The customer supplies sensor heads to firms that build indoor service robots, and those firms bolt the heads in themselves. They want a binocular robotic eye module: two camera eyes side by side, each turning on its own in yaw, pitch and roll, so that a robot can glance, converge and keep its picture level as its head tips.

- Gaze: 25° off straight ahead in any direction, with up to 20° of roll at the same time, at 720°/s. Steps of 0.01° or finer, and no play that shows in the picture.
- Picture: 1600 x 1200, 25 frames a second, 100° x 80°. Work starts 0.2 m away, so the lenses sit at most 50 mm apart. Each eyeball is round, white and at most 22 mm across.
- Room in the head: 110 long, 95 wide, 65 mm high, without the host's leads. Mass at most 500 g.
- Mounting: a flat floor with two M3 holes behind and two M4 in front, 38 mm apart across and 23 mm fore and aft.
- Host: 12 V and 38 W, CAN, USB for the cameras, and a 3.3 V enable line that must cut the drives without software. A blocked eye must protect itself in the same way.
- Handling: people will turn the eyes by hand, powered or not. The module survives a hand leaning down with 100 N on the fixed body next to an eye, and a finger pushing an eye straight back with 20 N.
- Dry indoor use, 0 to 40 °C. Moving leads should last 5 million large glances. A robot builder must be able to change an eye with hand tools and no soldering.

They expect 200 modules a year. We should aim to make one for about 2,500 euros, with any tooling paid back in the first year.

## Design

The camera and its shell weigh only a few grams, so the payload hardly counts. What counts is where the motors sit. One pixel covers 100°/1600 = 0.06°, so half a degree of gear play would shift the picture by eight pixels. People will also push the eyes by hand, which strips small gears. I want direct drive.

**Three motors that stay put**

The obvious layout is a gimbal with a motor on each axis. A suitable frameless motor, 26 mm across, weighs 17.5 g, so the yaw axis would swing 35 g of motors to aim a 4 g eye, and the motor leads would flex at every glance. Fixed motors behind the eye, working through a parallel linkage, avoid both. Three such motors side by side, in 29 mm housings, are 29 x (1 + √3/2) = 54 mm wide when packed close, but with the lenses at most 50 mm apart each eye has only 50 mm of width. So I stack them on one hollow spindle. Each motor's rotor housing is a ring 29 mm across and 15.2 long, with 1 mm between rings. Each ring carries an arm, each arm a bent link, and the three links carry the eye. All nine axes meet in the eye's centre, 76 mm ahead of the rear plate. Turning the rings together rolls the eye; turning them against each other tilts it.

The arms run outside the rings, between radii 15.5 and 20. With the lenses 45 mm apart, 5 mm remains between the two units.

The elbow axes stand 55° from the drum. Near straight ahead a ring then turns 1/tan 55° = 0.7° for each degree of tilt. At 45°, 25° of tilt alone would take 28° of a ring, and 20° of roll would bring it to 48°. At 65° the ratio falls to 0.47, and any ring error shows half as large again in the gaze. With 55°, tilt takes 19°, roll 20°, and the twist from combined yaw and pitch about three more: 42.3° in all. The controller allows 45°, and hard stops stand at 48°.

In the worst pose, 720°/s at the eye asks 1030°/s of a ring, and the motors are rated at 1100. About 11 g of each carriage sits off centre at some 16 mm, so gravity takes 0.011 x 9.81 x 16 = 1.7 mN m of the 10 mN m rating. The inertia is about 11 g at 17.7 mm plus 16 g at 12 mm, or 6 x 10⁻⁶ kg m². The peak of 30 mN m gives 5000 rad/s², which reaches full speed in about 4 ms. At that peak and speed the cold winding needs 0.5 A x 20 Ω + 19.2 rad/s x 0.06 = 11.2 V, just under the 11.6 V or so left after the polarity diode. At 90 °C it has about 25 Ω, which still leaves 25 mN m at full speed.

**Making nine axes meet**

This linkage is overconstrained: if the axes miss one point, the pivots bind. I allow 0.05 mm and let the slender links and arms give. I estimate that this puts 13 N on a pivot bearing, 23 at worst. A picked shim behind each ring brings its front face within 0.02 mm of its place.

The pivots lie beyond the encoders, which cannot see their play. I estimate that ordinary clearance in two small bearings would leave the gaze loose by 1 to 2°. Each boss of a link therefore holds a matched 2 x 5 mm pair, back to back, with 3 N of preload set by the shoulder screw. They cost more than plain bearings, and I accept that.

Each ring runs on two 8 x 12 x 3.5 bearings. The rear one is pressed into the ring's web. The front one is bonded in an end plate under a wave washer's 5 N, so no seat is left to float. One nut draws inner rings, stator hubs, shims and spacers tight.

A reflective scale on the rear plate serves all three rings. Each carriage reaches back to it with a bracket and a small board, whose read head runs 0.85 mm off the scale. 1280 lines x 16 x 4 edges = 81,920 counts, or 0.0044° each.

**Carrying a hand**

100 N at the cap's front edge, 58.6 mm ahead of the plate, puts 100 x 47.7 = 4770 N mm on the spindle's weakest section, at the first lead window. With a modulus of 26.6 mm³ that is 180 MPa, and up to three times that at the window's ends. Annealed 420 yields at about 345, so the spindle must still be specified as hardened. The rear plate's floor is only 2.4 mm thick, because the driver board is sunk behind it. It sees 5980/(31 x 2.4²/6) = 200 MPa, so the plate is 7075, which yields at about 500. Three M3 screws hold its foot to the base's rib, 4.1 mm below the rib's top edge: 5860/(3 x 4.1) = 476 N each, or 95 MPa of soft A2 stainless's 210.

A 20 N push on an eye splits into 6.7 N a leg. At up to 17 mm of lever on a 3.2 x 2.5 link that is about 35 MPa. It also puts up to 6.7 x 17/2 = 57 N on each bearing of a pair, besides the misfit's 23, which has to be checked against their static rating before release.

**Seven leads through a 6 mm bore**

The motor leads enter the spindle through windows and never move. The three encoder leads run along grooves in the arms, then arch over the cap into the spindle's mouth; the camera's lead hangs in a bow. A silicone grommet grips these four, so all flexing happens in free loops. An encoder arch has 3.3 mm of slack and needs 1.3; the camera's bow has 3.2 and needs 1.8 with a limp eye. The wires in an encoder lead are 0.5 mm thick and bend at about ten times that. The camera's lead is 1.3 mm thick and bends at 4.7, under four times that: too tight for constant flexing, so its bow must widen.

A thermistor in each winding sits in series with the host's enable line, so opening the line or overheating a motor cuts that eye's three drivers without the controller. A stalled motor at peak turns 0.5² x 20 = 5 W into heat, which warms its 12 g stator by about 1 K a second.

**200 a year**

The cost aim rules out moulds for the precise pieces. They are milled or turned from bar and sheet, and even the ABS eye shell is turned. The grommet is the one moulded piece, in a simple two-plate mould. The aim also settles two layout questions: the eye units are copies, not mirror images, and one ring, end plate, hub and motor serve all six drives. To keep the ring common I split the carriage. The ring has two ears; an arm screws on in front and a bracket behind, each in three lengths. Base, cap and rings are 6061; arms, brackets, links and eye carriers are 7075.

Each drum is built up from the rear on its spindle, then nut, cap, encoders, rear plate and driver board follow. The eye with its links and arms is a separate head that goes on last with six screws. To change it, one pulls the grommet, four signal plugs and three encoder plugs and undoes those screws. The camera is bonded in, so the head is the spare part.

**Against the brief**

- Gaze range: met. 25° with 20° of roll takes 42.3° of 45. Rubber bumpers between carriages leave at least 29° of tilt in every direction, but not always full yaw and full pitch together.
- Speed: met, 1030 of 1100°/s at the ring.
- Steps: met looking ahead, with 0.0044° a ring count and about the same at the eye; over the whole range to be tested.
- Play: preloaded out of the pivots; to be tested on the first heads.
- Picture: resolution and field met by the bought camera; 25 frames a second over its USB 2.0 line is to be tested. Objects at 0.2 m need each eye turned in by 6.4°; focus there is to be tested.
- Lens spacing 45 mm and eyeball 19 mm: met. Its white, round shell covers only the front; the buyer has yet to say if that will do.
- Size 95.2 x 85 x 56 mm: met. Mass: met, 62 g of base plus two units of 179 g, 420 g.
- Mounting pattern and host lines: met, but the base has to be screwed down before the eye units go on, which the robot builders must still be asked about. Power: not shown yet, 2 x (3 x 0.5 x 12 + 0.7) = 37.4 W on the 12 V line with all six motors at peak, a thin margin from which the drivers' own draw has yet to be taken; the cameras take another 0.75 W each over USB.
- Cut-off and stall protection: built in; trip time to be tested.
- Turning by hand: to be tested against the stops. Nothing is geared, and each ring has its stop. There are no brakes, so an unpowered eye drops onto its bumpers and finds its index marks again at power-up.
- 100 N: met on stress with a hardened spindle. I estimate 0.7° of droop while the hand is there, to be tested. 20 N: met on link stress looking ahead, open for the pivot bearings; to be tested with the eye turned.
- Dry indoor use: the rings' bearings have shields and the pivots' are open, which should suit it. Running at 0 and 40 °C is to be tested.
- Lead life: to be tested, once the camera's bow is wider.
- Changing an eye: met, no soldering.
- 2,500 euros: not costed, nor is the grommet mould's payback; both are due before release. Common parts, copied units and the near absence of moulds serve it; 24 pivot bearings in matched pairs work against it.

design.py (build123d, millimetres) builds the pieces and their assembly, and ends with product, the parts list, where each made piece names the folder of its shop programs. Its other words: bodies: what moves as one, the first standing still; joins: how the copies of a body hold; joints: a tree, each at 0 in the pose drawn; loops: pins that close a linkage; cables: drawn only; order: each copy with the way it comes from, and how far; show: about six seconds of the product at work; stands: false if it is held, hung or bolted down; mounted: what a wall, door or bench holds; yearly: how many are made in a year; spec: the ratings, loads, sizes and flows of such a product; drives: what moves each axis; tools: tool points with their payload. Part 1 of 2:

FILE: design.py
"""Parallel binocular eye module: two camera eyes, each turned in pitch, yaw and roll by a coaxial spherical linkage.

Three direct-drive rings stand on one hollow spindle. Each ring carries an arm, each arm a bent link, and the three links carry
the eye; all nine axes meet in the eye's centre. The pieces of an eye unit have z along the drum, x across and y up.
"""
from math import acos, atan2, copysign, cos, degrees, hypot, radians, sin, tan

from build123d import *


# ---- Layout
BASELINE, AXIS_HEIGHT = 45, 36
EYE_Z = 76                          # rear plate's front face to the eye's centre
ELBOW_ANGLE, LINK_ANGLE = 55, 90    # drum axis to elbow axis, elbow axis to eye pivot
LEGS = ("rear", "middle", "front")
LEG_ANGLES = (-60, 60, 180)         # the arms at 5, 1 and 9 o'clock
RING_RANGE = 45                     # 25 degrees of tilt with 20 of roll ask 42.3
BOSS_D = 8
LEAD_IN = 0.3
GLUE_GAP, CLOSE_GAP = 0.03, 0.02    # on the diameter of bonded seats, and of those that centre a ring

# ---- Base
BASE_W, BASE_T, BASE_BACK, BASE_FRONT = 76, 5, -9, 49
BASE_SHOULDER, BASE_CORNER_ANGLE, BASE_FRONT_R, BASE_BACK_R = 20, 28, 10, 5
RIB_T, RIB_TOP = 4.5, 14.5
FOOT_HOLE_HEIGHT, FOOT_HOLE_PITCH = 10.4, 10.5
REAR_MOUNTS, FRONT_MOUNTS = ([(x, side * 19) for side in (-1, 1)] for x in (8, 31))
M3_CLEAR, BASE_SINK_D, M4_CLEAR, M4_SINK_D = 3.4, 7.2, 4.5, 9
M3_HEAD_D = 6.72                    # ISO 10642

# ---- Rear plate and scale
PLATE_D, PLATE_T, FOOT_W, FOOT_GAP, FOOT_BLEND_R = 40, 4.5, 31, 0.4, 8
HUB_D, SCALE_D, SCALE_T = 24.4, 38, 0.5
HUB_T, HUB_FLAT, INDEX_MARK = 0.6, 11.2, (1, 0.2, 0.05)     # the hub's flat clocks the scale: a mark lies under each head at home
POCKET_D, FLOOR_T = 36, 2.4         # room for the driver board; the floor carries the drum
RELIEF, RELIEF_Y, RELIEF_DEPTH = (13, 10.4, 2), 11.9, 1     # for the controller, above the load's way to the foot
FLANGE_CIRCLE_R, BOARD_CIRCLE_R = 9.5, 7.8
SPINDLE_SCREW_ANGLES, BOARD_SCREW_ANGLES, DOWEL_ANGLE = (30, 150, 270), (190, 350), 90
DOWEL_D, DOWEL_L, DOWEL_PRESS, DOWEL_Z = 2.5, 6, 0.02, -0.7   # ISO 2338; clocks the spindle, and is the rear ring's stop
M2, M2_PITCH, M2_CLEAR, M2_SINK_D = 2, 0.4, 2.2, 4.1
FLOOR_SINK_D = 5                    # the spindle screws' heads lie 0.3 under the floor
M2_HEAD_D, M2_HEAD_H, LOW_HEAD_H = 4, 1.2, 0.7   # DIN 7991, and the low heads
CHEESE_HEAD_D, CHEESE_HEAD_H = 3.8, 1.3   # DIN 84
M1_6, M1_6_PITCH = 1.6, 0.35

# ---- Drum
RING_D, RING_L, RING_GAP, FIRST_RING_Z = 29, 15.2, 1, 4.4
RING_PITCH = RING_L + RING_GAP
RING_Z = [FIRST_RING_Z + k * RING_PITCH for k in range(3)]
BEARING_BORE, BEARING_D, BEARING_W = 8, 12, 3.5     # MF128ZZ behind and MR128ZZ in front, back to back and flush with the ring's faces
BEARING_FLANGE_D, BEARING_FLANGE_T, FLANGE_SEAT_D = 13.6, 0.8, 14
REAR_SEAT_D, FRONT_SEAT_D = BEARING_D - 0.01, BEARING_D + CLOSE_GAP   # pressed; bonded under the wave washer's preload
WEB_T, LIP_T, LIP_D, HOUSING_D = 2, 0.5, 10.6, 13.6
STOP_GROOVE_W, STOP_GROOVE_DEPTH, STOP_GROOVE_ANGLE = 3, 1.2, RING_RANGE + 1.5   # dowel or lug meets its ends at 48 degrees
END_PLATE_D, END_PLATE_T, PULLER_CIRCLE_R = 26.6, 2, 10
WAVE_BORE, WAVE_D, WAVE_H = 10.2, 11.8, 0.5
END_HOUSING_L = BEARING_W + WAVE_H + LIP_T
SLEEVE_D, SLIP = 9, 0.03            # what bears on the inner rings, and its play on the spindle
RING_SHIM_D, RING_SHIM_T = 10, 0.2  # one behind each ring, picked to bring its front face within 0.02 of its place, so that the elbows' axes meet
FRONT_BEARING_Z = RING_L - BEARING_W
STATOR_HUB_Z = BEARING_W
STATOR_HUB_L = FRONT_BEARING_Z - STATOR_HUB_Z
SPACER_L = RING_GAP - RING_SHIM_T
BLADE_D, BLADE_TIP_D, BLADE_T = 12, 4, 0.55         # a spacer's blade carries the next ring's stop
LUG_L = DOWEL_Z + DOWEL_L - FIRST_RING_Z
BUMPER_D, BUMPER_H, BUMPER_R, BUMPER_Z = 2.5, 1, 18, 2.5    # on one flank of each ring; the next carriage meets it when they have closed 46 degrees

# ---- Frameless outer-rotor motor, 12 slots and 14 poles
STATOR_BORE, STATOR_D, STACK_L, SLOTS = 10, 22, 5, 12
ROTOR_D, ROTOR_L, YOKE_T, MAGNET_T, MAGNET_W, POLES = 26, 7, 0.7, 1, 4, 14
ROTOR_SHOULDER_D = 24.6
HUB_NOSE_L, HUB_FLANGE_D, HUB_FLANGE_T, NOTCH_W, NOTCH_L = 0.3, 11.6, 1.3, 2, 4.2
HUB_FLANGE_Z = HUB_NOSE_L + STACK_L
STATOR_Z = STATOR_HUB_Z + HUB_NOSE_L
ROTOR_Z = STATOR_Z + (STACK_L - ROTOR_L) / 2

# ---- Cap, and the nut under it
CAP_T, CAP_EDGE_R = 5.6, 1.2
CAP_Z = RING_Z[2] + RING_PITCH
CAP_FRONT = CAP_Z + CAP_T
OPENING_EDGE_R = 0.4
OPENING_D, OPENING_DEPTH, LOBE_CIRCLE_R, LOBE_R, LOBE_BLEND_R, LOBE_HOLE_D = 9.2, 3, 3.6, 1.4, 1.1, 1.8
RECESS_D, RECESS_DEPTH = 20, CAP_T - OPENING_DEPTH
SET_SCREW_L, SET_SCREW_Z = 4, 1.6   # underneath
NUT_Z, NUT_L = CAP_Z - RING_GAP, RING_GAP + RECESS_DEPTH
NOSE_PITCH, NUT_NOSE_L, SPANNER_CIRCLE_R, SPANNER_HOLE_D = 0.5, 0.6, 7, 2    # M8 x 0.5

# ---- Spindle
SPINDLE_D, SPINDLE_BORE, SPINDLE_FLAT = 7.99, 6, 3.65
PILOT_D, PILOT_Z, BELL_MOUTH = 10, -2.2, 1
FLANGE_FRONT = 3.7
THREAD_START, THREAD_END = NUT_Z - 1, 55
SPINDLE_END, TIP_D, KEY_SLOT_W, KEY_SLOT_DEPTH = 56.4, 7.2, 3, 1.2   # the cap's lobes stand in the slot across the tip
WINDOW_L, WINDOW_Z = 5, 8           # for the motors' leads, from each ring's rear face
COLLAR_Z = FIRST_RING_Z - RING_SHIM_T
FLAT_START = FIRST_RING_Z + STATOR_HUB_Z - 1

# ---- Leads and their grommet
ENCODER_LEAD_D, MOTOR_LEAD_D, CAMERA_LEAD_D = 1.35, 1.3, 1.3
GROMMET_SQUEEZE, GROMMET_T, GROMMET_SLIT, GROMMET_Z = 0.2, 3, 0.6, 52
ENTRY_R, ENTRY_ANGLES = 1.9, (-30, 30, 180)     # the encoder leads pass between the lobes, round the camera's

# ---- Carriage: the ring's two ears, an arm in front and a bracket behind
RAIL_R0, RAIL_R1, RAIL_ANGLE, RAIL_SPAN = 15.5, 20, 28.5, 14
RAIL_HOLE_R = (RAIL_R0 + RAIL_R1) / 2
CARRIAGE_ANGLE, WINDOW_ANGLE = RAIL_ANGLE + RAIL_SPAN / 2, RAIL_ANGLE - RAIL_SPAN / 2
RAIL_OUTER_R, RAIL_INNER_R, EAR_ROOT_R = 0.7, 1.2, 2.3
SPIGOT_D, SPIGOT_L, SOCKET_DEPTH = 3.17, 0.7, 0.9   # hollow spigots locate arm and bracket on the ears
SOCKET_D = 3.2
ARM_FLANGE_L, ARM_W, ARM_ROOT_R = 5.5, BOSS_D, 2.2
GROOVE_W, GROOVE_FLOOR, GROOVE_R, GROOVE_BEND_R = 3, 18.6, 1, 1.5
CROSS_SLOT_L, CROSS_SLOT_W, CROSS_SLOT_R = 4.4, 1.8, 0.8
BRIDGE_L = 5.8
TIE_W = 1.2                         # of the rear bracket
ARM_SCREW_L, BRACKET_SCREW_L, SPINDLE_SCREW_L, BOARD_SCREW_L, FOOT_SCREW_L = 10, (8, 25, 40), 5, 6, 8

# ---- Encoder board
ENCODER_Z, ENCODER_T, ENCODER_R0 = 2.4, 1, 13
BRACKET_Z = ENCODER_Z + ENCODER_T
TRACK_R, READ_HEAD = 16.3, (4, 4, 1.05)     # 1280 lines at 318 an inch
HEADER_R, HEADER, HEADER_PITCH = 16.7, (3.7, 8, 4.7), 1.25   # Molex PicoBlade 53398-0571
HEADER_WALL, HEADER_FLOOR, PLUG_H = 0.5, 1.5, 3.6

# ---- Links and pivots; distances from the eye's centre
PIVOT_GAP = 0.2
ELBOW_IN, ELBOW_OUT, EYE_BOSS_IN, EYE_BOSS_OUT = 12.7, 17.7, 5.7, 10.2
BAR_W, BAR_T, BAR_EDGE_R, BAR_BEND_R, ELBOW_ROOT_R, EYE_ROOT_R = 3.2, 2.5, 0.6, 1.3, 1.2, 0.9
BAR_OFFSET, UPRIGHT_OFFSET = 8, 15.2
PIVOT_BEARING_D, PIVOT_BEARING_W, PIVOT_RECESS = 5, 2, 0.1   # MR52, a matched pair back to back in each boss
PIVOT_LIP_D, PIVOT_COLLAR_D, SHIM_D, SHIM_T = 4.2, 3.2, 3, 0.3
PIVOT_D, JOURNAL_D, JOURNAL_L, PIVOT_SCREW_L = 2, 1.99, 5.5, 8.5   # shoulder screw, M1.6; its journal goes 1.2 into arm or carrier
PIVOT_PILOT_L, PIVOT_THREAD_L, PIVOT_DRILL_L = 1.9, 4.8, 5.4
PIVOT_SEAT_L = PIVOT_RECESS + 2 * PIVOT_BEARING_W
ELBOW_SEAT, EYE_SEAT = ELBOW_IN + PIVOT_SEAT_L, EYE_BOSS_OUT - PIVOT_SEAT_L
PIVOT_ANGLES = [angle + LINK_ANGLE for angle in LEG_ANGLES]

# ---- Eye; z from its centre
EYE_D, SHELL_BACK, PUPIL_D, SHELL_NOTCH_D = 19, 2.3, 6.2, 8.6
CARRIER_BACK, CARRIER_FRONT, CARRIER_FLAT, CARRIER_CORNER_R, CARRIER_HOLE_D = -2.5, 1.7, 5.3, 2.6, 3.6
POST_CIRCLE_R, POST_D = 6.6, 2.3
PEG_D, PEG_L, PEG_HOLE_D, PEG_HOLE_L = 1.56, 1.5, 1.6, 1.9
CAMERA_W, CAMERA_CORNER_R, CAMERA_FRONT, CAMERA_PLAY, CAMERA_PILOT_L = 8, 1.5, 5.3, 0.2, 1
BARREL_D, BARREL_FRONT, LENS_D, LENS_RISE = 6, 9.2, 2.6, 1

# ---- Driver board; its z points to the rear
DRIVER_D, DRIVER_T, DRIVER_HOLE_D, FILM_T = 35.5, 0.8, 10, 0.25
SEAT_Z = -FLOOR_T - FILM_T
WAY_PITCH, SOCKET_ENDS, SOCKET_WALL, SOCKET_H = 0.8, 2.2, 0.6, 1.75    # on a floor that bears the drum they stand 0.7 proud of the plate
SIDE_ENTRY_DEPTH, TOP_ENTRY_DEPTH = 2.8, 2      # Hirose DF52 for the leads, JST SUR for the host
SIGNAL_WAYS, MOTOR_WAYS, HOST_WAYS = 5, 15, 12
# Each socket's x, y and turn. Unturned, its ways lie along x and a side entry looks toward -y.
SIGNAL_PORTS = [(-7.7, 11.2, 0), (0, 11.2, 0), (7.7, 11.2, 0), (-12.6, 5, 90)]    # the three encoders, then the camera
MOTOR_PORT, HOST_PORT, USB_PORT = (0, -9, 180), (14.2, 0, 90), (-13.9, -2.9, -90)
PLUG_IN, PLUG_OUT, PLUG_GRIP = 2.1, 1.2, 0.03

UP = (Align.CENTER, Align.CENTER, Align.MIN)
DOWN = (Align.CENTER, Align.CENTER, Align.MAX)


def polar(r, angle):
    return r * cos(radians(angle)), r * sin(radians(angle))


RAIL_HOLES = [polar(RAIL_HOLE_R, side * RAIL_ANGLE) for side in (-1, 1)]
FOOT_HOLES = [(k * FOOT_HOLE_PITCH, FOOT_HOLE_HEIGHT - AXIS_HEIGHT) for k in (-1, 0, 1)]
SPINDLE_SCREWS = [polar(FLANGE_CIRCLE_R, angle) for angle in SPINDLE_SCREW_ANGLES]
BOARD_SCREWS = [polar(BOARD_CIRCLE_R, angle) for angle in BOARD_SCREW_ANGLES]
DOWEL_AT = polar(FLANGE_CIRCLE_R, DOWEL_ANGLE)
STOP_ANGLE = DOWEL_ANGLE - LEG_ANGLES[0]    # from a ring's ears to its stop
STOP_GROOVE = [polar(FLANGE_CIRCLE_R, STOP_ANGLE + k * STOP_GROOVE_ANGLE) for k in (-1, 0, 1)]
PULLER_HOLES = [(0, side * PULLER_CIRCLE_R) for side in (-1, 1)]
SPANNER_HOLES = [(side * SPANNER_CIRCLE_R, 0) for side in (-1, 1)]
LOBES = [(0, side * LOBE_CIRCLE_R) for side in (-1, 1)]
POSTS = [polar(POST_CIRCLE_R, angle + 180) for angle in PIVOT_ANGLES]
ELBOW_AXIS = Vector(sin(radians(ELBOW_ANGLE)), 0, -cos(radians(ELBOW_ANGLE)))


# ---- Sections and outlines that several pieces share
def section(*corners):
    """Half of a round piece's section, from (diameter, z) corners, ready to revolve about z."""
    with BuildSketch(Plane.XZ) as sketch:
        Polygon(*[(d / 2, z) for d, z in corners], align=None)
    return sketch.sketch


def sector(r0, r1, start, end, inner_r=0, outer_r=0):
    """Part of an annulus between two angles, its corners rounded."""
    middle = (start + end) / 2
    with BuildSketch() as sketch:
        with BuildLine():
            ThreePointArc(polar(r0, start), polar(r0, middle), polar(r0, end))
            Line(polar(r0, end), polar(r1, end))
            ThreePointArc(polar(r1, end), polar(r1, middle), polar(r1, start))
            Line(polar(r1, start), polar(r0, start))
        make_face()
        for r, radius in ((r0, inner_r), (r1, outer_r)):
            if radius:
                fillet(corners_at(sketch, r), radius)
    return sketch.sketch


def corners_at(sketch, r):
    return [v for v in sketch.vertices() if abs(hypot(v.X, v.Y) - r) < 1e-3]


def rail_outlines(r0=RAIL_R0, inner_r=RAIL_INNER_R):
    return [sector(r0, RAIL_R1, start, start + RAIL_SPAN, inner_r, RAIL_OUTER_R) for start in (-CARRIAGE_ANGLE, WINDOW_ANGLE)]


def flange_outline():
    return sector(RAIL_R0, RAIL_R1, -CARRIAGE_ANGLE, CARRIAGE_ANGLE, RAIL_INNER_R, RAIL_OUTER_R)


def collar(d, length, bore=0):
    """Section of a spigot that stands on z = 0, with a lead-in at its tip."""
    edge = LEAD_IN / 2
    return section((bore, 0), (d, 0), (d, length - edge), (d - 2 * edge, length), (bore, length))


# ---- Frame
def base_outline():
    slope = tan(radians(BASE_CORNER_ANGLE))
    half = [(BASE_BACK, BASE_W / 2 + BASE_BACK * slope), (0, BASE_W / 2), (BASE_SHOULDER, BASE_W / 2),
            (BASE_FRONT, BASE_W / 2 - (BASE_FRONT - BASE_SHOULDER) * slope)]
    with BuildSketch() as sketch:
        Polygon(*[(x, -y) for x, y in half], *half[::-1], align=None)
        fillet(sketch.vertices().group_by(Axis.X)[-1], BASE_FRONT_R)
        fillet(sketch.vertices().group_by(Axis.X)[0], BASE_BACK_R)
    return sketch.sketch


RIB_HOLES = [(side * BASELINE / 2 + y, FOOT_HOLE_HEIGHT) for side in (-1, 1) for y, _ in FOOT_HOLES]


def make_base():
    with BuildPart() as part:
        extrude(base_outline(), BASE_T)
        Box(RIB_T, BASE_W, RIB_TOP, align=(Align.MIN, Align.CENTER, Align.MIN))
        with Locations(Plane.YZ.offset(RIB_T)), Locations(*RIB_HOLES):
            CounterSinkHole(M3_CLEAR / 2, BASE_SINK_D / 2, RIB_T, 90)
        with Locations((0, 0, BASE_T)):
            with Locations(*REAR_MOUNTS):
                Hole(M3_CLEAR / 2, BASE_T)
            with Locations(*FRONT_MOUNTS):
                CounterSinkHole(M4_CLEAR / 2, M4_SINK_D / 2, BASE_T, 90)
    return part.part


def plate_outline():
    with BuildSketch() as sketch:
        Circle(PLATE_D / 2)
        Rectangle(FOOT_W, AXIS_HEIGHT - BASE_T - FOOT_GAP, align=(Align.CENTER, Align.MAX))
        fillet([v for v in corners_at(sketch, PLATE_D / 2) if v.Y < -1], FOOT_BLEND_R)
    return sketch.sketch


def hub_outline(play=0):
    with BuildSketch() as sketch:
        Circle((HUB_D + play) / 2)
        with Locations((HUB_FLAT + play / 2, 0)):
            Rectangle(HUB_D, HUB_D, align=(Align.MIN, Align.CENTER), mode=Mode.SUBTRACT)
    return sketch.sketch


def relief_outline():
    with BuildSketch() as sketch, Locations((0, RELIEF_Y)):
        RectangleRounded(*RELIEF)
    return sketch.sketch


def make_rear_plate():
    with BuildPart() as part:
        extrude(plate_outline(), -PLATE_T)
        extrude(hub_outline(), HUB_T)       # centres and clocks the scale
        chamfer(part.edges().group_by(Axis.Z)[-1], LEAD_IN / 2)
        with Locations((0, 0, -FLOOR_T)):
            Cylinder(POCKET_D / 2, PLATE_T, align=DOWN, mode=Mode.SUBTRACT)
        with BuildSketch(Plane.XY.offset(-FLOOR_T)):
            add(relief_outline())
        extrude(amount=RELIEF_DEPTH, mode=Mode.SUBTRACT)
        with Locations((0, 0, HUB_T)):
            CounterSinkHole(PILOT_D / 2, PILOT_D / 2 + LEAD_IN, PLATE_T, 90)
            with Locations(DOWEL_AT):
                Hole((DOWEL_D + SLIP) / 2, PLATE_T)
            with Locations(*BOARD_SCREWS):
                Hole(M2_CLEAR / 2, PLATE_T)
        with Locations(*[Pos(x, y, -FLOOR_T) * Rot(180, 0, 0) for x, y in SPINDLE_SCREWS]):
            CounterSinkHole(M2_CLEAR / 2, FLOOR_SINK_D / 2, PLATE_T, 90)
        with Locations(*FOOT_HOLES):
            Hole(3 / 2, PLATE_T)            # M3
    return part.part


def make_spindle():
    with BuildPart() as part:
        revolve(section((SPINDLE_BORE + 2 * BELL_MOUTH, PILOT_Z), (PILOT_D - SLIP - 2 * LEAD_IN, PILOT_Z), (PILOT_D - SLIP, PILOT_Z + LEAD_IN),
                        (PILOT_D - SLIP, HUB_T), (HUB_D, HUB_T), (HUB_D, FLANGE_FRONT - LEAD_IN), (HUB_D - 2 * LEAD_IN, FLANGE_FRONT),
                        (SLEEVE_D, FLANGE_FRONT), (SLEEVE_D, COLLAR_Z), (SPINDLE_D, COLLAR_Z), (SPINDLE_D, THREAD_START),
                        (SPINDLE_D, THREAD_END), (TIP_D, THREAD_END + LEAD_IN), (TIP_D, SPINDLE_END),
                        (SPINDLE_BORE + LEAD_IN, SPINDLE_END), (SPINDLE_BORE, SPINDLE_END - LEAD_IN / 2), (SPINDLE_BORE, PILOT_Z + BELL_MOUTH)))
        with Locations((0, -SPINDLE_FLAT, FLAT_START)):     # the flat that keys the stator hubs and the spacers
            Box(SPINDLE_D, 1, SPINDLE_END, align=(Align.CENTER, Align.MAX, Align.MIN), mode=Mode.SUBTRACT)
        with Locations((0, 0, SPINDLE_END)):
            Box(KEY_SLOT_W, SLEEVE_D, KEY_SLOT_DEPTH, align=DOWN, mode=Mode.SUBTRACT)
        with BuildSketch(Plane.XZ), Locations(*[(0, z + WINDOW_Z) for z in RING_Z]):
            SlotOverall(WINDOW_L, NOTCH_W, rotation=90)
        extrude(amount=SPINDLE_D, mode=Mode.SUBTRACT)
        with Locations((0, 0, FLANGE_FRONT)):
            with Locations(*SPINDLE_SCREWS, *BOARD_SCREWS):
                Hole(M2 / 2, FLANGE_FRONT)
            with Locations(DOWEL_AT):
                Hole((DOWEL_D - DOWEL_PRESS) / 2, FLANGE_FRONT)    # the dowel is pressed in
    return part.part


def make_spindle_nut():
    """Tapped right through. A pin spanner turns it to 1 N m, and its nose draws inner rings, hubs, shims and spacers tight."""
    rim = RECESS_D - SLIP
    with BuildPart() as part:
        revolve(section((BEARING_BORE, 0), (SLEEVE_D, 0), (SLEEVE_D, NUT_NOSE_L), (rim, NUT_NOSE_L), (rim, NUT_L - LEAD_IN),
                        (rim - 2 * LEAD_IN, NUT_L), (BEARING_BORE, NUT_L)))
        with Locations(*SPANNER_HOLES):
            Hole(SPANNER_HOLE_D / 2)
    return part.part


def opening_outline():
    with BuildSketch() as sketch:
        Circle(OPENING_D / 2)
        with Locations(*LOBES):
            Circle(LOBE_R, mode=Mode.SUBTRACT)
        fillet([v for v in corners_at(sketch, OPENING_D / 2) if abs(v.Y) > 1], LOBE_BLEND_R)
    return sketch.sketch


def make_cap():
    """Slips over the nut, on whose rim a set screw holds it. Its lobes key it to the spindle's tip, so they stand upright on every eye."""
    with BuildPart() as part:
        revolve(section((0, RECESS_DEPTH), (RECESS_D, RECESS_DEPTH), (RECESS_D, LEAD_IN), (RECESS_D + 2 * LEAD_IN, 0), (RING_D, 0), (RING_D, CAP_T), (0, CAP_T)))
        fillet(part.edges().group_by(Axis.Z)[-1], CAP_EDGE_R)
        with BuildSketch(Plane.XY.offset(CAP_T)):
            add(opening_outline())
        extrude(amount=-OPENING_DEPTH, mode=Mode.SUBTRACT)
        fillet(part.faces().sort_by(Axis.Z)[-1].inner_wires()[0].edges(), OPENING_EDGE_R)
        with Locations(*LOBES):
            Hole(LOBE_HOLE_D / 2)
        with Locations(Pos(0, -RING_D / 2, SET_SCREW_Z) * Rot(90, 0, 0)):
            Hole(M1_6 / 2, RING_D / 4)
    return part.part


def grommet_outline():
    with BuildSketch() as sketch:
        Circle((SPINDLE_BORE + GROMMET_SQUEEZE) / 2)
        for r, angle, d in ((0, 105, CAMERA_LEAD_D), *[(ENTRY_R, angle, ENCODER_LEAD_D) for angle in ENTRY_ANGLES]):
            with PolarLocations(r, 1, angle):
                Circle(d / 2, mode=Mode.SUBTRACT)
                Rectangle(SPINDLE_BORE, GROMMET_SLIT, align=(Align.MIN, Align.CENTER), mode=Mode.SUBTRACT)
    return sketch.sketch


def make_grommet():
    """Slit to go on over the four moving leads. Squeezed into the spindle's mouth, behind the lobes, it grips them clear of the metal."""
    with BuildPart() as part:
        extrude(grommet_outline(), GROMMET_T)
    return part.part


# ---- Drive
def ring_outline():
    with BuildSketch() as sketch:
        Circle(RING_D / 2)
        add(rail_outlines(RING_D / 2 - 1, 0))
        fillet([v for v in corners_at(sketch, RING_D / 2) if v.X > 0 and abs(v.Y) > 1], EAR_ROOT_R)
    return sketch.sketch


def make_ring():
    """The rotor housing: a cup with a bearing seat and the stop's groove in its web, and two ears for the arm and the bracket."""
    register, rotor_seat = RING_L - END_PLATE_T, ROTOR_D + GLUE_GAP
    with BuildPart() as part:
        extrude(ring_outline(), RING_L)
        revolve(section((0, 0), (FLANGE_SEAT_D, 0), (FLANGE_SEAT_D, BEARING_FLANGE_T), (REAR_SEAT_D + 2 * LEAD_IN, BEARING_FLANGE_T),
                        (REAR_SEAT_D, BEARING_FLANGE_T + LEAD_IN), (REAR_SEAT_D, BEARING_W), (HOUSING_D, BEARING_W), (HOUSING_D, WEB_T),
                        (ROTOR_SHOULDER_D, WEB_T), (ROTOR_SHOULDER_D, ROTOR_Z), (rotor_seat, ROTOR_Z), (rotor_seat, register), (END_PLATE_D, register),
                        (END_PLATE_D, RING_L - LEAD_IN), (END_PLATE_D + 2 * LEAD_IN, RING_L), (0, RING_L)), mode=Mode.SUBTRACT)
        with BuildSketch():
            SlotArc(Edge.make_three_point_arc(*STOP_GROOVE), STOP_GROOVE_W)
        extrude(amount=STOP_GROOVE_DEPTH, dir=(0, 0, 1), mode=Mode.SUBTRACT)
        spigot = revolve(collar(SPIGOT_D, SPIGOT_L), mode=Mode.PRIVATE)
        with Locations(*RAIL_HOLES):
            with Locations(Pos(0, 0, RING_L), Rot(180, 0, 0)):
                add(spigot)
            Hole(M2 / 2, 2 * RING_L)
    return part.part


def make_end_plate():
    """Slides into the ring, where the wave washer on its lip seats it. Two M2 holes take a puller. Its outer face is z = 0."""
    d, seat, back = END_PLATE_D - CLOSE_GAP, FRONT_SEAT_D, -END_HOUSING_L
    with BuildPart() as part:
        revolve(section((seat + 2 * LEAD_IN, 0), (seat, -LEAD_IN), (seat, back + LIP_T), (LIP_D, back + LIP_T), (LIP_D, back), (HOUSING_D, back),
                        (HOUSING_D, -END_PLATE_T), (d - LEAD_IN, -END_PLATE_T), (d, LEAD_IN - END_PLATE_T), (d, 0)))
        with Locations(*PULLER_HOLES):
            Hole(M2 / 2)
    return part.part


def hub_bore_outline():
    with BuildSketch() as sketch:
        Circle((SPINDLE_D + SLIP) / 2)
        with Locations((0, -SPINDLE_FLAT - 2 * SLIP)):
            Rectangle(SPINDLE_D, 1, align=(Align.CENTER, Align.MAX), mode=Mode.SUBTRACT)
        fillet(sketch.vertices().group_by(Axis.Y)[0], NOTCH_W / 2)
    return sketch.sketch


def make_stator_hub():
    """Carries the stator and keeps the two inner rings apart. Its notch is open toward the ring's mouth, and clocks the stator by its lead-out."""
    seat, flange_front = STATOR_BORE - GLUE_GAP, HUB_FLANGE_Z + HUB_FLANGE_T
    with BuildPart() as part:
        revolve(section((0, 0), (SLEEVE_D, 0), (seat, HUB_NOSE_L), (seat, HUB_FLANGE_Z), (HUB_FLANGE_D, HUB_FLANGE_Z), (HUB_FLANGE_D, flange_front),
                        (SLEEVE_D, flange_front), (SLEEVE_D, STATOR_HUB_L), (0, STATOR_HUB_L)))
        extrude(hub_bore_outline(), STATOR_HUB_L, mode=Mode.SUBTRACT)
        with Locations((0, 0, STATOR_HUB_L)):
            Box(NOTCH_W, HUB_FLANGE_D, NOTCH_L, align=(Align.CENTER, Align.MAX, Align.MAX), mode=Mode.SUBTRACT)
    return part.part


def lug_at(leg):
    return polar(FLANGE_CIRCLE_R, LEG_ANGLES[leg] + STOP_ANGLE)


def blade_outline(leg):
    toward, flank = LEG_ANGLES[leg] + STOP_ANGLE, degrees(acos((BLADE_D - BLADE_TIP_D) / 2 / FLANGE_CIRCLE_R))
    root, tip = ([Vector(centre) + polar(d / 2, toward + side * flank) for side in (-1, 1)] for centre, d in (((0, 0), BLADE_D), (lug_at(leg), BLADE_TIP_D)))
    with BuildSketch() as sketch:
        with BuildLine():
            ThreePointArc(root[1], polar(-BLADE_D / 2, toward), root[0])
            Line(root[0], tip[0])
            ThreePointArc(tip[0], polar(FLANGE_CIRCLE_R + BLADE_TIP_D / 2, toward), tip[1])
            Line(tip[1], root[1])
        make_face()
    return sketch.sketch


def spacer(leg):
    """Lies behind that ring, keyed on the spindle's flat; its lug runs in the ring's groove."""
    with BuildPart() as part:
        extrude(blade_outline(leg), BLADE_T, dir=(0, 0, 1))
        Cylinder(SLEEVE_D / 2, SPACER_L, align=UP)
        with Locations(lug_at(leg)):
            Cylinder(DOWEL_D / 2, SPACER_L + LUG_L, align=UP)
        extrude(hub_bore_outline(), SPACER_L, mode=Mode.SUBTRACT)
    return part.part


def make_middle_spacer():
    return spacer(1)


def make_front_spacer():
    return spacer(2)


# ---- Carriage
def arm_z(leg):
    return RING_Z[leg] + RING_L


def elbow_plane(leg, distance):
    """Square to the elbow's axis of an arm, that far from the eye's centre, and facing the eye."""
    return Plane(Vector(0, 0, EYE_Z - arm_z(leg)) + ELBOW_AXIS * distance, x_dir=(0, 1, 0), z_dir=-ELBOW_AXIS)


def arm(leg):
    """A flange on the ring's ears, and a bar, trimmed to the carriage's radii, that is mitred to the elbow's boss."""
    knee = EYE_Z - arm_z(leg) - RAIL_R0 / tan(radians(ELBOW_ANGLE))
    slot_z, length = CAP_FRONT - arm_z(leg), knee + BOSS_D
    with BuildPart() as boss:
        with Locations(elbow_plane(leg, ELBOW_OUT + PIVOT_GAP)):
            Cylinder(BOSS_D / 2, 2 * BOSS_D, align=DOWN, rotation=(0, 0, 90))
            Cylinder(PIVOT_COLLAR_D / 2, ELBOW_OUT + PIVOT_GAP - ELBOW_SEAT, align=UP)
        with Locations((RAIL_R0 + 0.2, 0, knee)):
            Box(RAIL_R1, RAIL_R1, RAIL_R1, align=(Align.MIN, Align.CENTER, Align.MAX), mode=Mode.SUBTRACT)
    with BuildPart() as part:
        extrude(sector(RAIL_R0 / 8, 2 * RAIL_R1, -CARRIAGE_ANGLE, CARRIAGE_ANGLE), ARM_FLANGE_L, dir=(0, 0, 1))
        with BuildSketch(Plane.XY.offset(ARM_FLANGE_L)), Locations((RAIL_R0, 0)):
            Ellipse(ARM_W / 2 / cos(radians(ELBOW_ANGLE)), ARM_W / 2)
        extrude(amount=knee - ARM_FLANGE_L)
        fillet(part.edges().filter_by(GeomType.ELLIPSE).group_by(Axis.Z)[0], ARM_ROOT_R)
        Cylinder(RAIL_R0, length, align=UP, rotation=(0, 0, 180), mode=Mode.SUBTRACT)
        add(boss.part)
        with Locations((0, 0, -1)):
            Cylinder(RAIL_R1, length, align=UP, rotation=(0, 0, 180), mode=Mode.INTERSECT)
        for r, radius in ((RAIL_R0, RAIL_INNER_R), (RAIL_R1, RAIL_OUTER_R)):
            corners = [polar(r, side * CARRIAGE_ANGLE) for side in (-1, 1)]
            fillet([e for e in part.edges().filter_by(Axis.Z) if any(hypot(e.center().X - x, e.center().Y - y) < 1e-3 for x, y in corners)], radius)
        # The encoder's lead lies in a groove, and dives through the cross slot to the cap's face.
        with BuildLine(Plane.XZ) as way:
            Line((GROOVE_FLOOR, 0), (GROOVE_FLOOR, slot_z - GROOVE_BEND_R))
            TangentArc((GROOVE_FLOOR, slot_z - GROOVE_BEND_R), (GROOVE_FLOOR - GROOVE_BEND_R, slot_z), tangent=(0, 1))
        with BuildSketch() as groove:
            with Locations((GROOVE_FLOOR, 0)):
                Rectangle(CROSS_SLOT_W - 0.1, GROOVE_W, align=(Align.MIN, Align.CENTER))
            fillet(groove.vertices().group_by(Axis.X)[0], GROOVE_R)
        sweep(path=way.line, mode=Mode.SUBTRACT)
        with Locations((GROOVE_FLOOR + GROOVE_R, 0, 0)):
            Box(GROOVE_R, GROOVE_W, slot_z + GROOVE_R, align=(Align.MIN, Align.CENTER, Align.MIN), mode=Mode.SUBTRACT)
        with BuildSketch(Plane.YZ.offset(RAIL_R0 - 1)), Locations((0, slot_z + CROSS_SLOT_W / 2)):
            RectangleRounded(CROSS_SLOT_L, CROSS_SLOT_W, CROSS_SLOT_R)
        extrude(amount=RAIL_R1, mode=Mode.SUBTRACT)
        with Locations(*RAIL_HOLES):
            Cylinder(SOCKET_D / 2, SOCKET_DEPTH, align=UP, mode=Mode.SUBTRACT)
            with Locations((0, 0, ARM_FLANGE_L)):
                CounterSinkHole(M2_CLEAR / 2, M2_SINK_D / 2, ARM_FLANGE_L, 90)
        with Locations(elbow_plane(leg, ELBOW_SEAT)):
            CounterSinkHole(PIVOT_D / 2, (PIVOT_D + LEAD_IN) / 2, PIVOT_PILOT_L, 90)
            Hole(M1_6 / 2, PIVOT_THREAD_L)
            Hole((M1_6 - M1_6_PITCH) / 2, PIVOT_DRILL_L)
    return part.part


def make_rear_arm():
    return arm(0)


def make_middle_arm():
    return arm(1)


def make_front_arm():
    return arm(2)


def bridge_outline():
    with BuildSketch() as sketch:
        add(flange_outline())
        with Locations((GROOVE_FLOOR, 0)):
            Rectangle(GROOVE_W, GROOVE_W, align=(Align.MIN, Align.CENTER), mode=Mode.SUBTRACT)
        fillet([v for v in sketch.vertices() if abs(v.X - GROOVE_FLOOR) < 1e-3], GROOVE_R)
    return sketch.sketch


def bracket(leg):
    """Two rails that reach from the ring's ears back to the encoder board, joined by a grooved bridge."""
    length = RING_Z[leg] - BRACKET_Z
    with BuildPart() as part:
        with BuildSketch():
            add(rail_outlines())
        extrude(amount=length - BRIDGE_L)
        with BuildSketch(Plane.XY.offset(length)):
            add(bridge_outline())
        extrude(amount=-BRIDGE_L)
        with Locations(*[(x, y, length) for x, y in RAIL_HOLES]):
            CounterBoreHole(M2_CLEAR / 2, SOCKET_D / 2, SOCKET_DEPTH, length)
    return part.part


def make_middle_bracket():
    return bracket(1)


def make_front_bracket():
    return bracket(2)


def rear_bracket_outline():
    with BuildSketch() as sketch:
        add(rail_outlines(ENCODER_R0 + TIE_W / 2, 0))
        add(sector(ENCODER_R0, ENCODER_R0 + TIE_W, -CARRIAGE_ANGLE, CARRIAGE_ANGLE))
        fillet([v for v in corners_at(sketch, ENCODER_R0 + TIE_W) if abs(degrees(atan2(v.Y, v.X))) < RAIL_ANGLE], GROOVE_R)
    return sketch.sketch


def make_rear_bracket():
    """The rear ring lies next to its board: two pads, joined by a tie that passes inside the header."""
    with BuildPart() as part:
        extrude(rear_bracket_outline(), RING_Z[0] - BRACKET_Z)
        with Locations(*RAIL_HOLES):
            Hole(SOCKET_D / 2)
    return part.part


# ---- Link and eye
def make_link():
    """Its origin is the eye's centre; the elbow's axis is x and the eye pivot's is y."""
    with BuildPart() as part:
        with BuildLine() as way:
            FilletPolyline((0, BAR_OFFSET), (UPRIGHT_OFFSET, BAR_OFFSET), (UPRIGHT_OFFSET, 0), radius=BAR_BEND_R + BAR_T / 2)
        with BuildSketch(Plane.YZ), Locations((BAR_OFFSET, 0)):
            RectangleRounded(BAR_T, BAR_W, BAR_EDGE_R)
        sweep(path=way.line)
        elbow_face = Plane((ELBOW_IN, 0, 0), x_dir=(0, -1, 0), z_dir=(-1, 0, 0))
        eye_face = Plane((0, EYE_BOSS_OUT, 0), x_dir=(-1, 0, 0), z_dir=(0, 1, 0))
        bosses = ((elbow_face, ELBOW_OUT - ELBOW_IN), (eye_face, EYE_BOSS_OUT - EYE_BOSS_IN))
        for (face, length), root_r in zip(bosses, (ELBOW_ROOT_R, EYE_ROOT_R)):
            with Locations(face):
                Cylinder(BOSS_D / 2, length, align=DOWN)
            fillet(part.edges(Select.NEW), root_r)
        seat = PIVOT_BEARING_D + GLUE_GAP
        for face, length in bosses:
            with Locations(face):
                CounterBoreHole(PIVOT_LIP_D / 2, seat / 2, PIVOT_SEAT_L, length)
                Cone(seat / 2, seat / 2 + LEAD_IN / 2, LEAD_IN / 2, align=DOWN, mode=Mode.SUBTRACT)
    return part.part


def carrier_outline():
    with BuildSketch() as sketch:
        RegularPolygon(CARRIER_FLAT, 3, major_radius=False, rotation=PIVOT_ANGLES[0] + 180)
        fillet(sketch.vertices(), CARRIER_CORNER_R)
    return sketch.sketch


def pivot_plane(angle, distance):
    """Square to an eye pivot, that far from the eye's centre, and facing outward."""
    return Plane(polar(distance, angle), x_dir=(0, 0, 1), z_dir=polar(1, angle))


def make_eye_carrier():
    with BuildPart() as part:
        with BuildSketch(Plane.XY.offset(CARRIER_BACK)):
            add(carrier_outline())
        extrude(amount=CARRIER_FRONT - CARRIER_BACK)
        with Locations(*[pivot_plane(angle, CARRIER_FLAT) for angle in PIVOT_ANGLES]):
            Cylinder(PIVOT_COLLAR_D / 2, EYE_SEAT - CARRIER_FLAT, align=UP)
        peg = revolve(collar(PEG_D, PEG_L), mode=Mode.PRIVATE)
        with Locations(*[(x, y, SHELL_BACK) for x, y in POSTS]):
            Cylinder(POST_D / 2, SHELL_BACK - CARRIER_FRONT, align=DOWN)
            add(peg)
        with Locations(*[pivot_plane(angle, EYE_SEAT) for angle in PIVOT_ANGLES]):
            CounterSinkHole(PIVOT_D / 2, (PIVOT_D + LEAD_IN) / 2, PIVOT_PILOT_L, 90)
            Hole(M1_6 / 2, EYE_SEAT - 1)
        with Locations(Pos(0, 0, CARRIER_BACK) * Rot(180, 0, 0)):
            CounterSinkHole(CARRIER_HOLE_D / 2, CARRIER_HOLE_D / 2 + LEAD_IN, CARRIER_FRONT - CARRIER_BACK, 90)
    return part.part


def make_eye_shell():
    with BuildPart() as part:
        Sphere(EYE_D / 2, rotation=(0, 0, PIVOT_ANGLES[0] + 180))
        split(bisect_by=Plane.XY.offset(SHELL_BACK))
        Hole(PUPIL_D / 2, EYE_D)
        with BuildSketch():
            RectangleRounded(CAMERA_W + CAMERA_PLAY, CAMERA_W + CAMERA_PLAY, CAMERA_CORNER_R + CAMERA_PLAY / 2)
        extrude(amount=CAMERA_FRONT + CAMERA_PLAY, mode=Mode.SUBTRACT)
        with Locations(*[pivot_plane(angle, 0) for angle in PIVOT_ANGLES]):
            Cylinder(SHELL_NOTCH_D / 2, EYE_D, align=UP, rotation=(0, 0, 180), mode=Mode.SUBTRACT)
        with Locations(*[(x, y, SHELL_BACK) for x, y in POSTS]):
            Cylinder(PEG_HOLE_D / 2, PEG_HOLE_L, align=UP, mode=Mode.SUBTRACT)
    return part.part


# ---- Boards, bare
def encoder_outline():
    return sector(ENCODER_R0, RAIL_R1, -CARRIAGE_ANGLE, CARRIAGE_ANGLE, RAIL_OUTER_R, RAIL_OUTER_R)


def make_encoder_board():
    with BuildPart() as part:
        extrude(encoder_outline(), ENCODER_T)
        with Locations(*RAIL_HOLES):
            Hole(M2_CLEAR / 2)
    return part.part


def make_driver_board():
    with BuildPart() as part:
        Cylinder(DRIVER_D / 2, DRIVER_T, align=UP)
        Hole(DRIVER_HOLE_D / 2)
        with Locations(*BOARD_SCREWS):
            Hole(M2_CLEAR / 2)
    return part.part


def film_outline():
    with BuildSketch() as sketch:
        Circle(DRIVER_D / 2)
        Circle(DRIVER_HOLE_D / 2, mode=Mode.SUBTRACT)
        with Locations((0, RELIEF_Y), (0, DRIVER_D / 2)):
            RectangleRounded(*RELIEF, mode=Mode.SUBTRACT)
        with Locations(*BOARD_SCREWS):
            Circle(M2_CLEAR / 2, mode=Mode.SUBTRACT)
    return sketch.sketch


def make_board_film():
    """Insulates the driver board from the pocket's floor and the screws in it."""
    with BuildPart() as part:
        extrude(film_outline(), FILM_T)
    return part.part


# ---- Bought parts
def make_stator():
    back_d, tooth_w, shoe_t, slot_mouth = 12.6, 1.5, 0.6, 1
    coil_r, coil, end_turn_r = 8.7, (2.8, 3.3, STACK_L + 2.6), 1.2
    with BuildPart() as winding:
        Box(*coil)
        fillet(winding.edges().filter_by(Axis.X), end_turn_r)
    with BuildPart() as part:
        with BuildSketch():
            Circle(STATOR_D / 2)
            Circle(STATOR_D / 2 - shoe_t, mode=Mode.SUBTRACT)
            with PolarLocations(STATOR_D / 2, SLOTS):
                Rectangle(4 * shoe_t, slot_mouth, mode=Mode.SUBTRACT)
            Circle(back_d / 2)
            with PolarLocations(0, SLOTS, 180 / SLOTS):
                Rectangle((STATOR_D - shoe_t) / 2, tooth_w, align=(Align.MIN, Align.CENTER))
            Circle(STATOR_BORE / 2, mode=Mode.SUBTRACT)
        extrude(amount=STACK_L)
        with Locations((0, 0, STACK_L / 2)), PolarLocations(coil_r, SLOTS, 180 / SLOTS):
            add(winding.part)
        with Locations((0, -STATOR_BORE / 2, STACK_L)):     # the potted lead-out
            Box(NOTCH_W - 0.1, 2, HUB_FLANGE_T, align=(Align.CENTER, Align.MAX, Align.MIN))
    return part.part


def make_rotor():
    yoke_bore = ROTOR_D / 2 - YOKE_T
    half = degrees(MAGNET_W / 2 / yoke_bore)
    magnet = sector(yoke_bore - MAGNET_T, yoke_bore + YOKE_T / 2, -half, half)
    with BuildPart() as part:
        Cylinder(ROTOR_D / 2, ROTOR_L, align=UP)
        Hole(yoke_bore)
        with BuildSketch(Plane.XY.offset(0.5)), PolarLocations(0, POLES):
            add(magnet)
        extrude(amount=ROTOR_L - 1)
    return part.part


def plain_ring(bore, d, width):
    with BuildPart() as part:
        Cylinder(d / 2, width, align=UP)
        Hole(bore / 2)
    return part.part


def outer_ring(bore, race, d, width):
    """A bearing's outer ring; shields or cage lie sunk between bore and race."""
    sunk = 0.12
    with BuildPart() as part:
        revolve(section((bore, sunk), (race, sunk), (race, 0), (d, 0), (d, width), (race, width), (race, width - sunk), (bore, width - sunk)))
    return part.part


def flanged_outer_ring(*sizes):
    with BuildPart() as part:
        add(outer_ring(*sizes))
        add(plain_ring(BEARING_D, BEARING_FLANGE_D, BEARING_FLANGE_T))
    return part.part


def make_scale_ring():
    with BuildPart() as part:
        Cylinder(SCALE_D / 2, SCALE_T, align=UP)
        extrude(hub_outline(GLUE_GAP), SCALE_T, mode=Mode.SUBTRACT)
        with Locations((0, 0, SCALE_T)), PolarLocations(TRACK_R + 1, len(LEGS), LEG_ANGLES[0]):
            Box(*INDEX_MARK, align=DOWN, mode=Mode.SUBTRACT)
    return part.part


def make_bumper():
    with BuildPart() as part:
        Cone(0.4 * BUMPER_D, BUMPER_D / 2, BUMPER_H, align=DOWN)
    return part.part


def make_set_screw():
    with BuildPart() as part:
        revolve(section((0, 0), (M1_6, 0), (M1_6, 0.2 - SET_SCREW_L), (M1_6 - 0.4, -SET_SCREW_L), (0, -SET_SCREW_L)))
        with BuildSketch():
            RegularPolygon(0.7 / 2, 6, major_radius=False)
        extrude(amount=-1.2, mode=Mode.SUBTRACT)
    return part.part


def countersunk_screw(d, length, head_d, head_h, key, key_depth):
    rim = head_h - (head_d - d) / 2
    with BuildPart() as part:
        revolve(section((0, 0), (head_d, 0), *[(head_d, -rim)][:rim > 0.01], (d, -head_h), (d, d / 10 - length), (0.8 * d, -length), (0, -length)))
        with BuildSketch():
            RegularPolygon(key / 2, 6, major_radius=False)
        extrude(amount=-key_depth, mode=Mode.SUBTRACT)
    return part.part


def screw_blank(head_d, head_h, length, d=M2, journal=()):
    return section((0, head_h), (head_d - 0.2, head_h), (head_d, head_h - 0.1), (head_d, 0), *(journal or [(d, 0)]), (d, 0.2 - length), (d - 0.4, -length), (0, -length))


def cheese_head_screw(length):
    with BuildPart() as part:
        revolve(screw_blank(CHEESE_HEAD_D, CHEESE_HEAD_H, length))
        with Locations((0, 0, CHEESE_HEAD_H)):
            Box(CHEESE_HEAD_D, 0.6, 0.6, align=DOWN, mode=Mode.SUBTRACT)
    return part.part

def low_head_screw(*shank):
    with BuildPart() as part:
        revolve(screw_blank(M2_HEAD_D, LOW_HEAD_H, *shank))
        for z, size in ((LOW_HEAD_H, 1), (LOW_HEAD_H - 0.9, 0.4)):
            with BuildSketch(Plane.XY.offset(z)):
                Polygon(*[polar(size * (0.5 if k % 2 else 1.3), 45 * k) for k in range(8)], align=None)
        loft(mode=Mode.SUBTRACT)
    return part.part


def make_pivot_screw():
    return low_head_screw(PIVOT_SCREW_L, M1_6, [(JOURNAL_D, 0), (JOURNAL_D, LEAD_IN / 2 - JOURNAL_L), (M1_6, -JOURNAL_L)])


def make_dowel():
    with BuildPart() as part:
        Cylinder(DOWEL_D / 2, DOWEL_L, align=UP)
        chamfer(part.edges().filter_by(GeomType.CIRCLE), DOWEL_D / 10)
    return part.part


def make_read_head():
    with BuildPart() as part:
        Box(*READ_HEAD, align=DOWN)
    return part.part


def make_encoder_header():
    """The wall toward the drum is open; the other has two latch windows, and the five leads leave under it."""
    depth, width, height = HEADER
    wall, ear_span, ear_h, tab_h = HEADER_WALL, 11.3, 2.8, 1.8
    with BuildPart() as part:
        Box(depth, ear_span, ear_h, align=UP)
        chamfer(part.edges().filter_by(Axis.X).group_by(Axis.Z)[0], wall)
        Box(depth, width, height, align=UP)
        with Locations((depth / 2, 0, 0)), GridLocations(1, ear_span - 3 * wall, 1, 2):     # where the solder tabs sit
            Box(wall, 0.8, tab_h, align=UP, mode=Mode.SUBTRACT)
        with Locations((0, 0, HEADER_FLOOR)):
            Box(depth - 2 * wall, width - 2 * wall, height, align=UP, mode=Mode.SUBTRACT)
            Box(depth, width - 5 * wall, height, align=(Align.MAX, Align.CENTER, Align.MIN), mode=Mode.SUBTRACT)
        with Locations((depth / 2, 0, 0)):
            with GridLocations(1, 3 * HEADER_PITCH, 1, 2), Locations((0, 0, height / 2)):
                Box(2 * wall, 0.9, 1.2, align=UP, mode=Mode.SUBTRACT)
                Box(2 * wall, 0.25, height, align=UP, mode=Mode.SUBTRACT)
            with GridLocations(1, HEADER_PITCH, 1, 5):
                Box(wall, 0.6, 0.8, align=UP, mode=Mode.SUBTRACT)
                Box(2 * wall, 0.3, 0.25, align=UP)
    return part.part


def make_encoder_plug():
    depth, width, _ = HEADER
    with BuildPart() as part:
        Box(depth - 2 * HEADER_WALL, width - 2 * HEADER_WALL + PLUG_GRIP, PLUG_H, align=UP)
        with Locations((0, 0, PLUG_H)), GridLocations(1, HEADER_PITCH, 1, 5):
            Box(1.2, 0.9, 1, align=DOWN, mode=Mode.SUBTRACT)
    return part.part


def socket_width(ways):
    return ways * WAY_PITCH + SOCKET_ENDS


def side_socket(ways):
    """Its mouth looks toward -y."""
    with BuildPart() as part:
        Box(socket_width(ways), SIDE_ENTRY_DEPTH, SOCKET_H, align=UP)
        with Locations((0, -SIDE_ENTRY_DEPTH / 2, SOCKET_H / 2)):
            Box(socket_width(ways) - 2 * SOCKET_WALL, 2 * PLUG_IN, SOCKET_H - SOCKET_WALL, mode=Mode.SUBTRACT)
    return part.part


def side_plug(ways):
    """With five ways it is 5 x 1.5, and passes the cap, the spindle and the board's hole beside the other leads."""
    width = socket_width(ways) - 2 * SOCKET_WALL + PLUG_GRIP
    with BuildPart() as part, Locations((0, -SIDE_ENTRY_DEPTH / 2, SOCKET_H / 2)):
        Box(width, PLUG_IN, SOCKET_H - SOCKET_WALL, align=(Align.CENTER, Align.MIN, Align.CENTER))
        Box(width, PLUG_OUT, 1.5, align=(Align.CENTER, Align.MAX, Align.CENTER))
    return part.part


def top_socket(ways):
    with BuildPart() as part:
        Box(socket_width(ways), TOP_ENTRY_DEPTH, SOCKET_H, align=UP)
        with Locations((0, 0, SOCKET_WALL)):
            Box(socket_width(ways) - 2 * SOCKET_WALL, TOP_ENTRY_DEPTH - 0.7, SOCKET_H, align=UP, mode=Mode.SUBTRACT)
    return part.part


def make_camera():
    lens_r = (LENS_D ** 2 / 4 + LENS_RISE ** 2) / (2 * LENS_RISE)
    with BuildPart() as part:
        with BuildSketch(Plane.XY.offset(CARRIER_FRONT)):
            RectangleRounded(CAMERA_W, CAMERA_W, CAMERA_CORNER_R)
        extrude(amount=CAMERA_FRONT - CARRIER_FRONT)
        with Locations((0, 0, CARRIER_FRONT)):
            Cylinder((CARRIER_HOLE_D - GLUE_GAP) / 2, CAMERA_PILOT_L, align=DOWN)
            Cylinder(BARREL_D / 2, BARREL_FRONT - CARRIER_FRONT, align=UP)
        with Locations((0, 0, BARREL_FRONT + LENS_RISE - lens_r)):
            Sphere(lens_r)
    return part.part


# ---- Places
def port(x, y, angle):
    return Pos(x, y, DRIVER_T) * Rot(0, 0, angle)


SIDES = ("right", "left")
UNITS = [Plane((0, y, AXIS_HEIGHT), x_dir=(0, 1, 0), z_dir=(1, 0, 0)).location for y in (-BASELINE / 2, BASELINE / 2)]
EYES = [unit * Pos(0, 0, EYE_Z) for unit in UNITS]
DRIVERS = [unit * Pos(0, 0, SEAT_Z) * Rot(0, 180, 0) for unit in UNITS]
# Six of each: the right eye's rear, middle and front leg, then the left eye's.
CARRIAGES = [unit * Rot(0, 0, angle) for unit in UNITS for angle in LEG_ANGLES]
RINGS = [carriage * Pos(0, 0, RING_Z[n % 3]) for n, carriage in enumerate(CARRIAGES)]
STATIONS = [unit * Pos(0, 0, z) for unit in UNITS for z in RING_Z]
LINKS = [carriage * Pos(0, 0, EYE_Z) * Rot(0, 90 - ELBOW_ANGLE, 0) for carriage in CARRIAGES]
# Twelve: each link's elbow, then its eye pivot; z points from the bearings to the screw's head.
PIVOTS = [link * place for link in LINKS
          for place in (Pos(ELBOW_IN + PIVOT_RECESS, 0, 0) * Rot(0, -90, 0), Pos(0, EYE_BOSS_OUT - PIVOT_RECESS, 0) * Rot(-90, 0, 0))]
FRONT_BEARINGS = [ring * Pos(0, 0, FRONT_BEARING_Z) for ring in RINGS]
BUMPERS = [ring * Rot(0, 0, -CARRIAGE_ANGLE) * Pos(BUMPER_R, 0, BUMPER_Z) * Rot(-90, 0, 0) for ring in RINGS]
PIVOT_BEARINGS = [pivot * Pos(0, 0, -k * PIVOT_BEARING_W) for pivot in PIVOTS for k in (2, 1)]
FLIP = Rot(180, 0, 0)
SIGNALS = [driver * port(*place) for driver in DRIVERS for place in SIGNAL_PORTS]
ARM_SCREW_SUNK, FLOOR_SCREW_SUNK = ((d - M2) / 2 - M2_HEAD_H for d in (M2_SINK_D, FLOOR_SINK_D))
M3_SUNK = (BASE_SINK_D - M3_HEAD_D) / 2

if __name__ == "__main__":
    base, rear_plate, spindle, spindle_nut, cap = make_base(), make_rear_plate(), make_spindle(), make_spindle_nut(), make_cap()
    ring, end_plate, stator_hub = make_ring(), make_end_plate(), make_stator_hub()
    middle_spacer, front_spacer, grommet = make_middle_spacer(), make_front_spacer(), make_grommet()
    rear_arm, middle_arm, front_arm = make_rear_arm(), make_middle_arm(), make_front_arm()
    rear_bracket, middle_bracket, front_bracket = make_rear_bracket(), make_middle_bracket(), make_front_bracket()
    link, eye_carrier, eye_shell = make_link(), make_eye_carrier(), make_eye_shell()
    encoder_board, driver_board, board_film = make_encoder_board(), make_driver_board(), make_board_film()
    stator, rotor, camera, dowel = make_stator(), make_rotor(), make_camera(), make_dowel()
    scale_ring, bumper, set_screw = make_scale_ring(), make_bumper(), make_set_screw()
    wave_washer, ring_shim = plain_ring(WAVE_BORE, WAVE_D, WAVE_H), plain_ring(BEARING_BORE + 0.05, RING_SHIM_D, RING_SHIM_T)
    ring_inner = plain_ring(BEARING_BORE, 9.05, BEARING_W)
    ring_outer, flanged_outer = (kind(9.2, 11.3, BEARING_D, BEARING_W) for kind in (outer_ring, flanged_outer_ring))
    pivot_inner, pivot_outer = plain_ring(PIVOT_D, 2.7, PIVOT_BEARING_W), outer_ring(2.85, 4, PIVOT_BEARING_D, PIVOT_BEARING_W)
    read_head, encoder_header, encoder_plug = make_read_head(), make_encoder_header(), make_encoder_plug()
    motor_socket, signal_socket, host_socket, usb_socket = side_socket(MOTOR_WAYS), side_socket(SIGNAL_WAYS), top_socket(HOST_WAYS), top_socket(SIGNAL_WAYS)
    motor_plug, signal_plug = side_plug(MOTOR_WAYS), side_plug(SIGNAL_WAYS)
    foot_screw = countersunk_screw(3, FOOT_SCREW_L, M3_HEAD_D, (M3_HEAD_D - 3) / 2, 2, 1.3)
    arm_screw, spindle_screw = (countersunk_screw(M2, length, M2_HEAD_D, M2_HEAD_H, 1.3, 0.8) for length in (ARM_SCREW_L, SPINDLE_SCREW_L))
    rear_screw, middle_screw, front_screw = (cheese_head_screw(length) for length in BRACKET_SCREW_L)
    board_screw, pivot_screw, pivot_shim = low_head_screw(BOARD_SCREW_L), make_pivot_screw(), plain_ring(PIVOT_D + 0.05, SHIM_D, SHIM_T)

    assembly = Compound(children=[
        Location() * base,  # Base-1
        *[unit * rear_plate for unit in UNITS],  # Rear plate
        *[unit * Pos(x, y, RIB_T - M3_SUNK) * foot_screw for unit in UNITS for x, y in FOOT_HOLES],  # Foot screw
        *[unit * scale_ring for unit in UNITS],  # Scale ring
        *[unit * spindle for unit in UNITS],  # Spindle
        *[unit * Pos(*DOWEL_AT, DOWEL_Z) * dowel for unit in UNITS],  # Dowel
        *[unit * Pos(x, y, FLOOR_SCREW_SUNK - FLOOR_T) * FLIP * spindle_screw for unit in UNITS for x, y in SPINDLE_SCREWS],  # Spindle screw
        *[place * ring for place in RINGS],  # Ring
        *[place * Pos(0, 0, ROTOR_Z) * rotor for place in RINGS],  # Rotor
        *[place * Pos(0, 0, STATOR_HUB_Z) * stator_hub for place in STATIONS],  # Stator hub
        *[place * Pos(0, 0, STATOR_Z) * stator for place in STATIONS],  # Stator
        *[place * ring_inner for place in RINGS],  # Flanged bearing inner
        *[place * flanged_outer for place in RINGS],  # Flanged bearing outer
        *[place * ring_inner for place in FRONT_BEARINGS],  # Ring bearing inner
        *[place * ring_outer for place in FRONT_BEARINGS],  # Ring bearing outer
        *[place * Pos(0, 0, -WAVE_H) * wave_washer for place in FRONT_BEARINGS],  # Wave washer
        *[place * Pos(0, 0, RING_L) * end_plate for place in RINGS],  # End plate
        *[place * bumper for place in BUMPERS],  # Bumper
        *[unit * Pos(0, 0, z) * ring_shim for unit in UNITS for z in (COLLAR_Z, RING_Z[1] - RING_GAP, RING_Z[2] - RING_GAP)],  # Ring shim
        *[place * Pos(0, 0, -SPACER_L) * middle_spacer for place in STATIONS[1::3]],  # Middle spacer
        *[place * Pos(0, 0, -SPACER_L) * front_spacer for place in STATIONS[2::3]],  # Front spacer
        *[unit * Pos(0, 0, NUT_Z) * spindle_nut for unit in UNITS],  # Spindle nut
        *[unit * Pos(0, 0, CAP_Z) * cap for unit in UNITS],  # Cap
        *[unit * Pos(0, (SLIP - RECESS_D) / 2 - SET_SCREW_L, CAP_Z + SET_SCREW_Z) * Rot(90, 0, 0) * set_screw for unit in UNITS],  # Cap set screw
        *[unit * Pos(0, 0, GROMMET_Z) * grommet for unit in UNITS],  # Grommet
        *[place * Pos(0, 0, RING_L) * rear_arm for place in RINGS[0::3]],  # Rear arm
        *[place * Pos(0, 0, RING_L) * middle_arm for place in RINGS[1::3]],  # Middle arm
        *[place * Pos(0, 0, RING_L) * front_arm for place in RINGS[2::3]],  # Front arm
        *[place * Pos(x, y, RING_L + ARM_FLANGE_L - ARM_SCREW_SUNK) * arm_screw for place in RINGS for x, y in RAIL_HOLES],  # Arm screw
        *[place * Pos(0, 0, BRACKET_Z) * rear_bracket for place in CARRIAGES[0::3]],  # Rear bracket
        *[place * Pos(0, 0, BRACKET_Z) * middle_bracket for place in CARRIAGES[1::3]],  # Middle bracket
        *[place * Pos(0, 0, BRACKET_Z) * front_bracket for place in CARRIAGES[2::3]],  # Front bracket
        *[place * Pos(x, y, ENCODER_Z) * FLIP * rear_screw for place in CARRIAGES[0::3] for x, y in RAIL_HOLES],  # Rear bracket screw
        *[place * Pos(x, y, ENCODER_Z) * FLIP * middle_screw for place in CARRIAGES[1::3] for x, y in RAIL_HOLES],  # Middle bracket screw
        *[place * Pos(x, y, ENCODER_Z) * FLIP * front_screw for place in CARRIAGES[2::3] for x, y in RAIL_HOLES],  # Front bracket screw
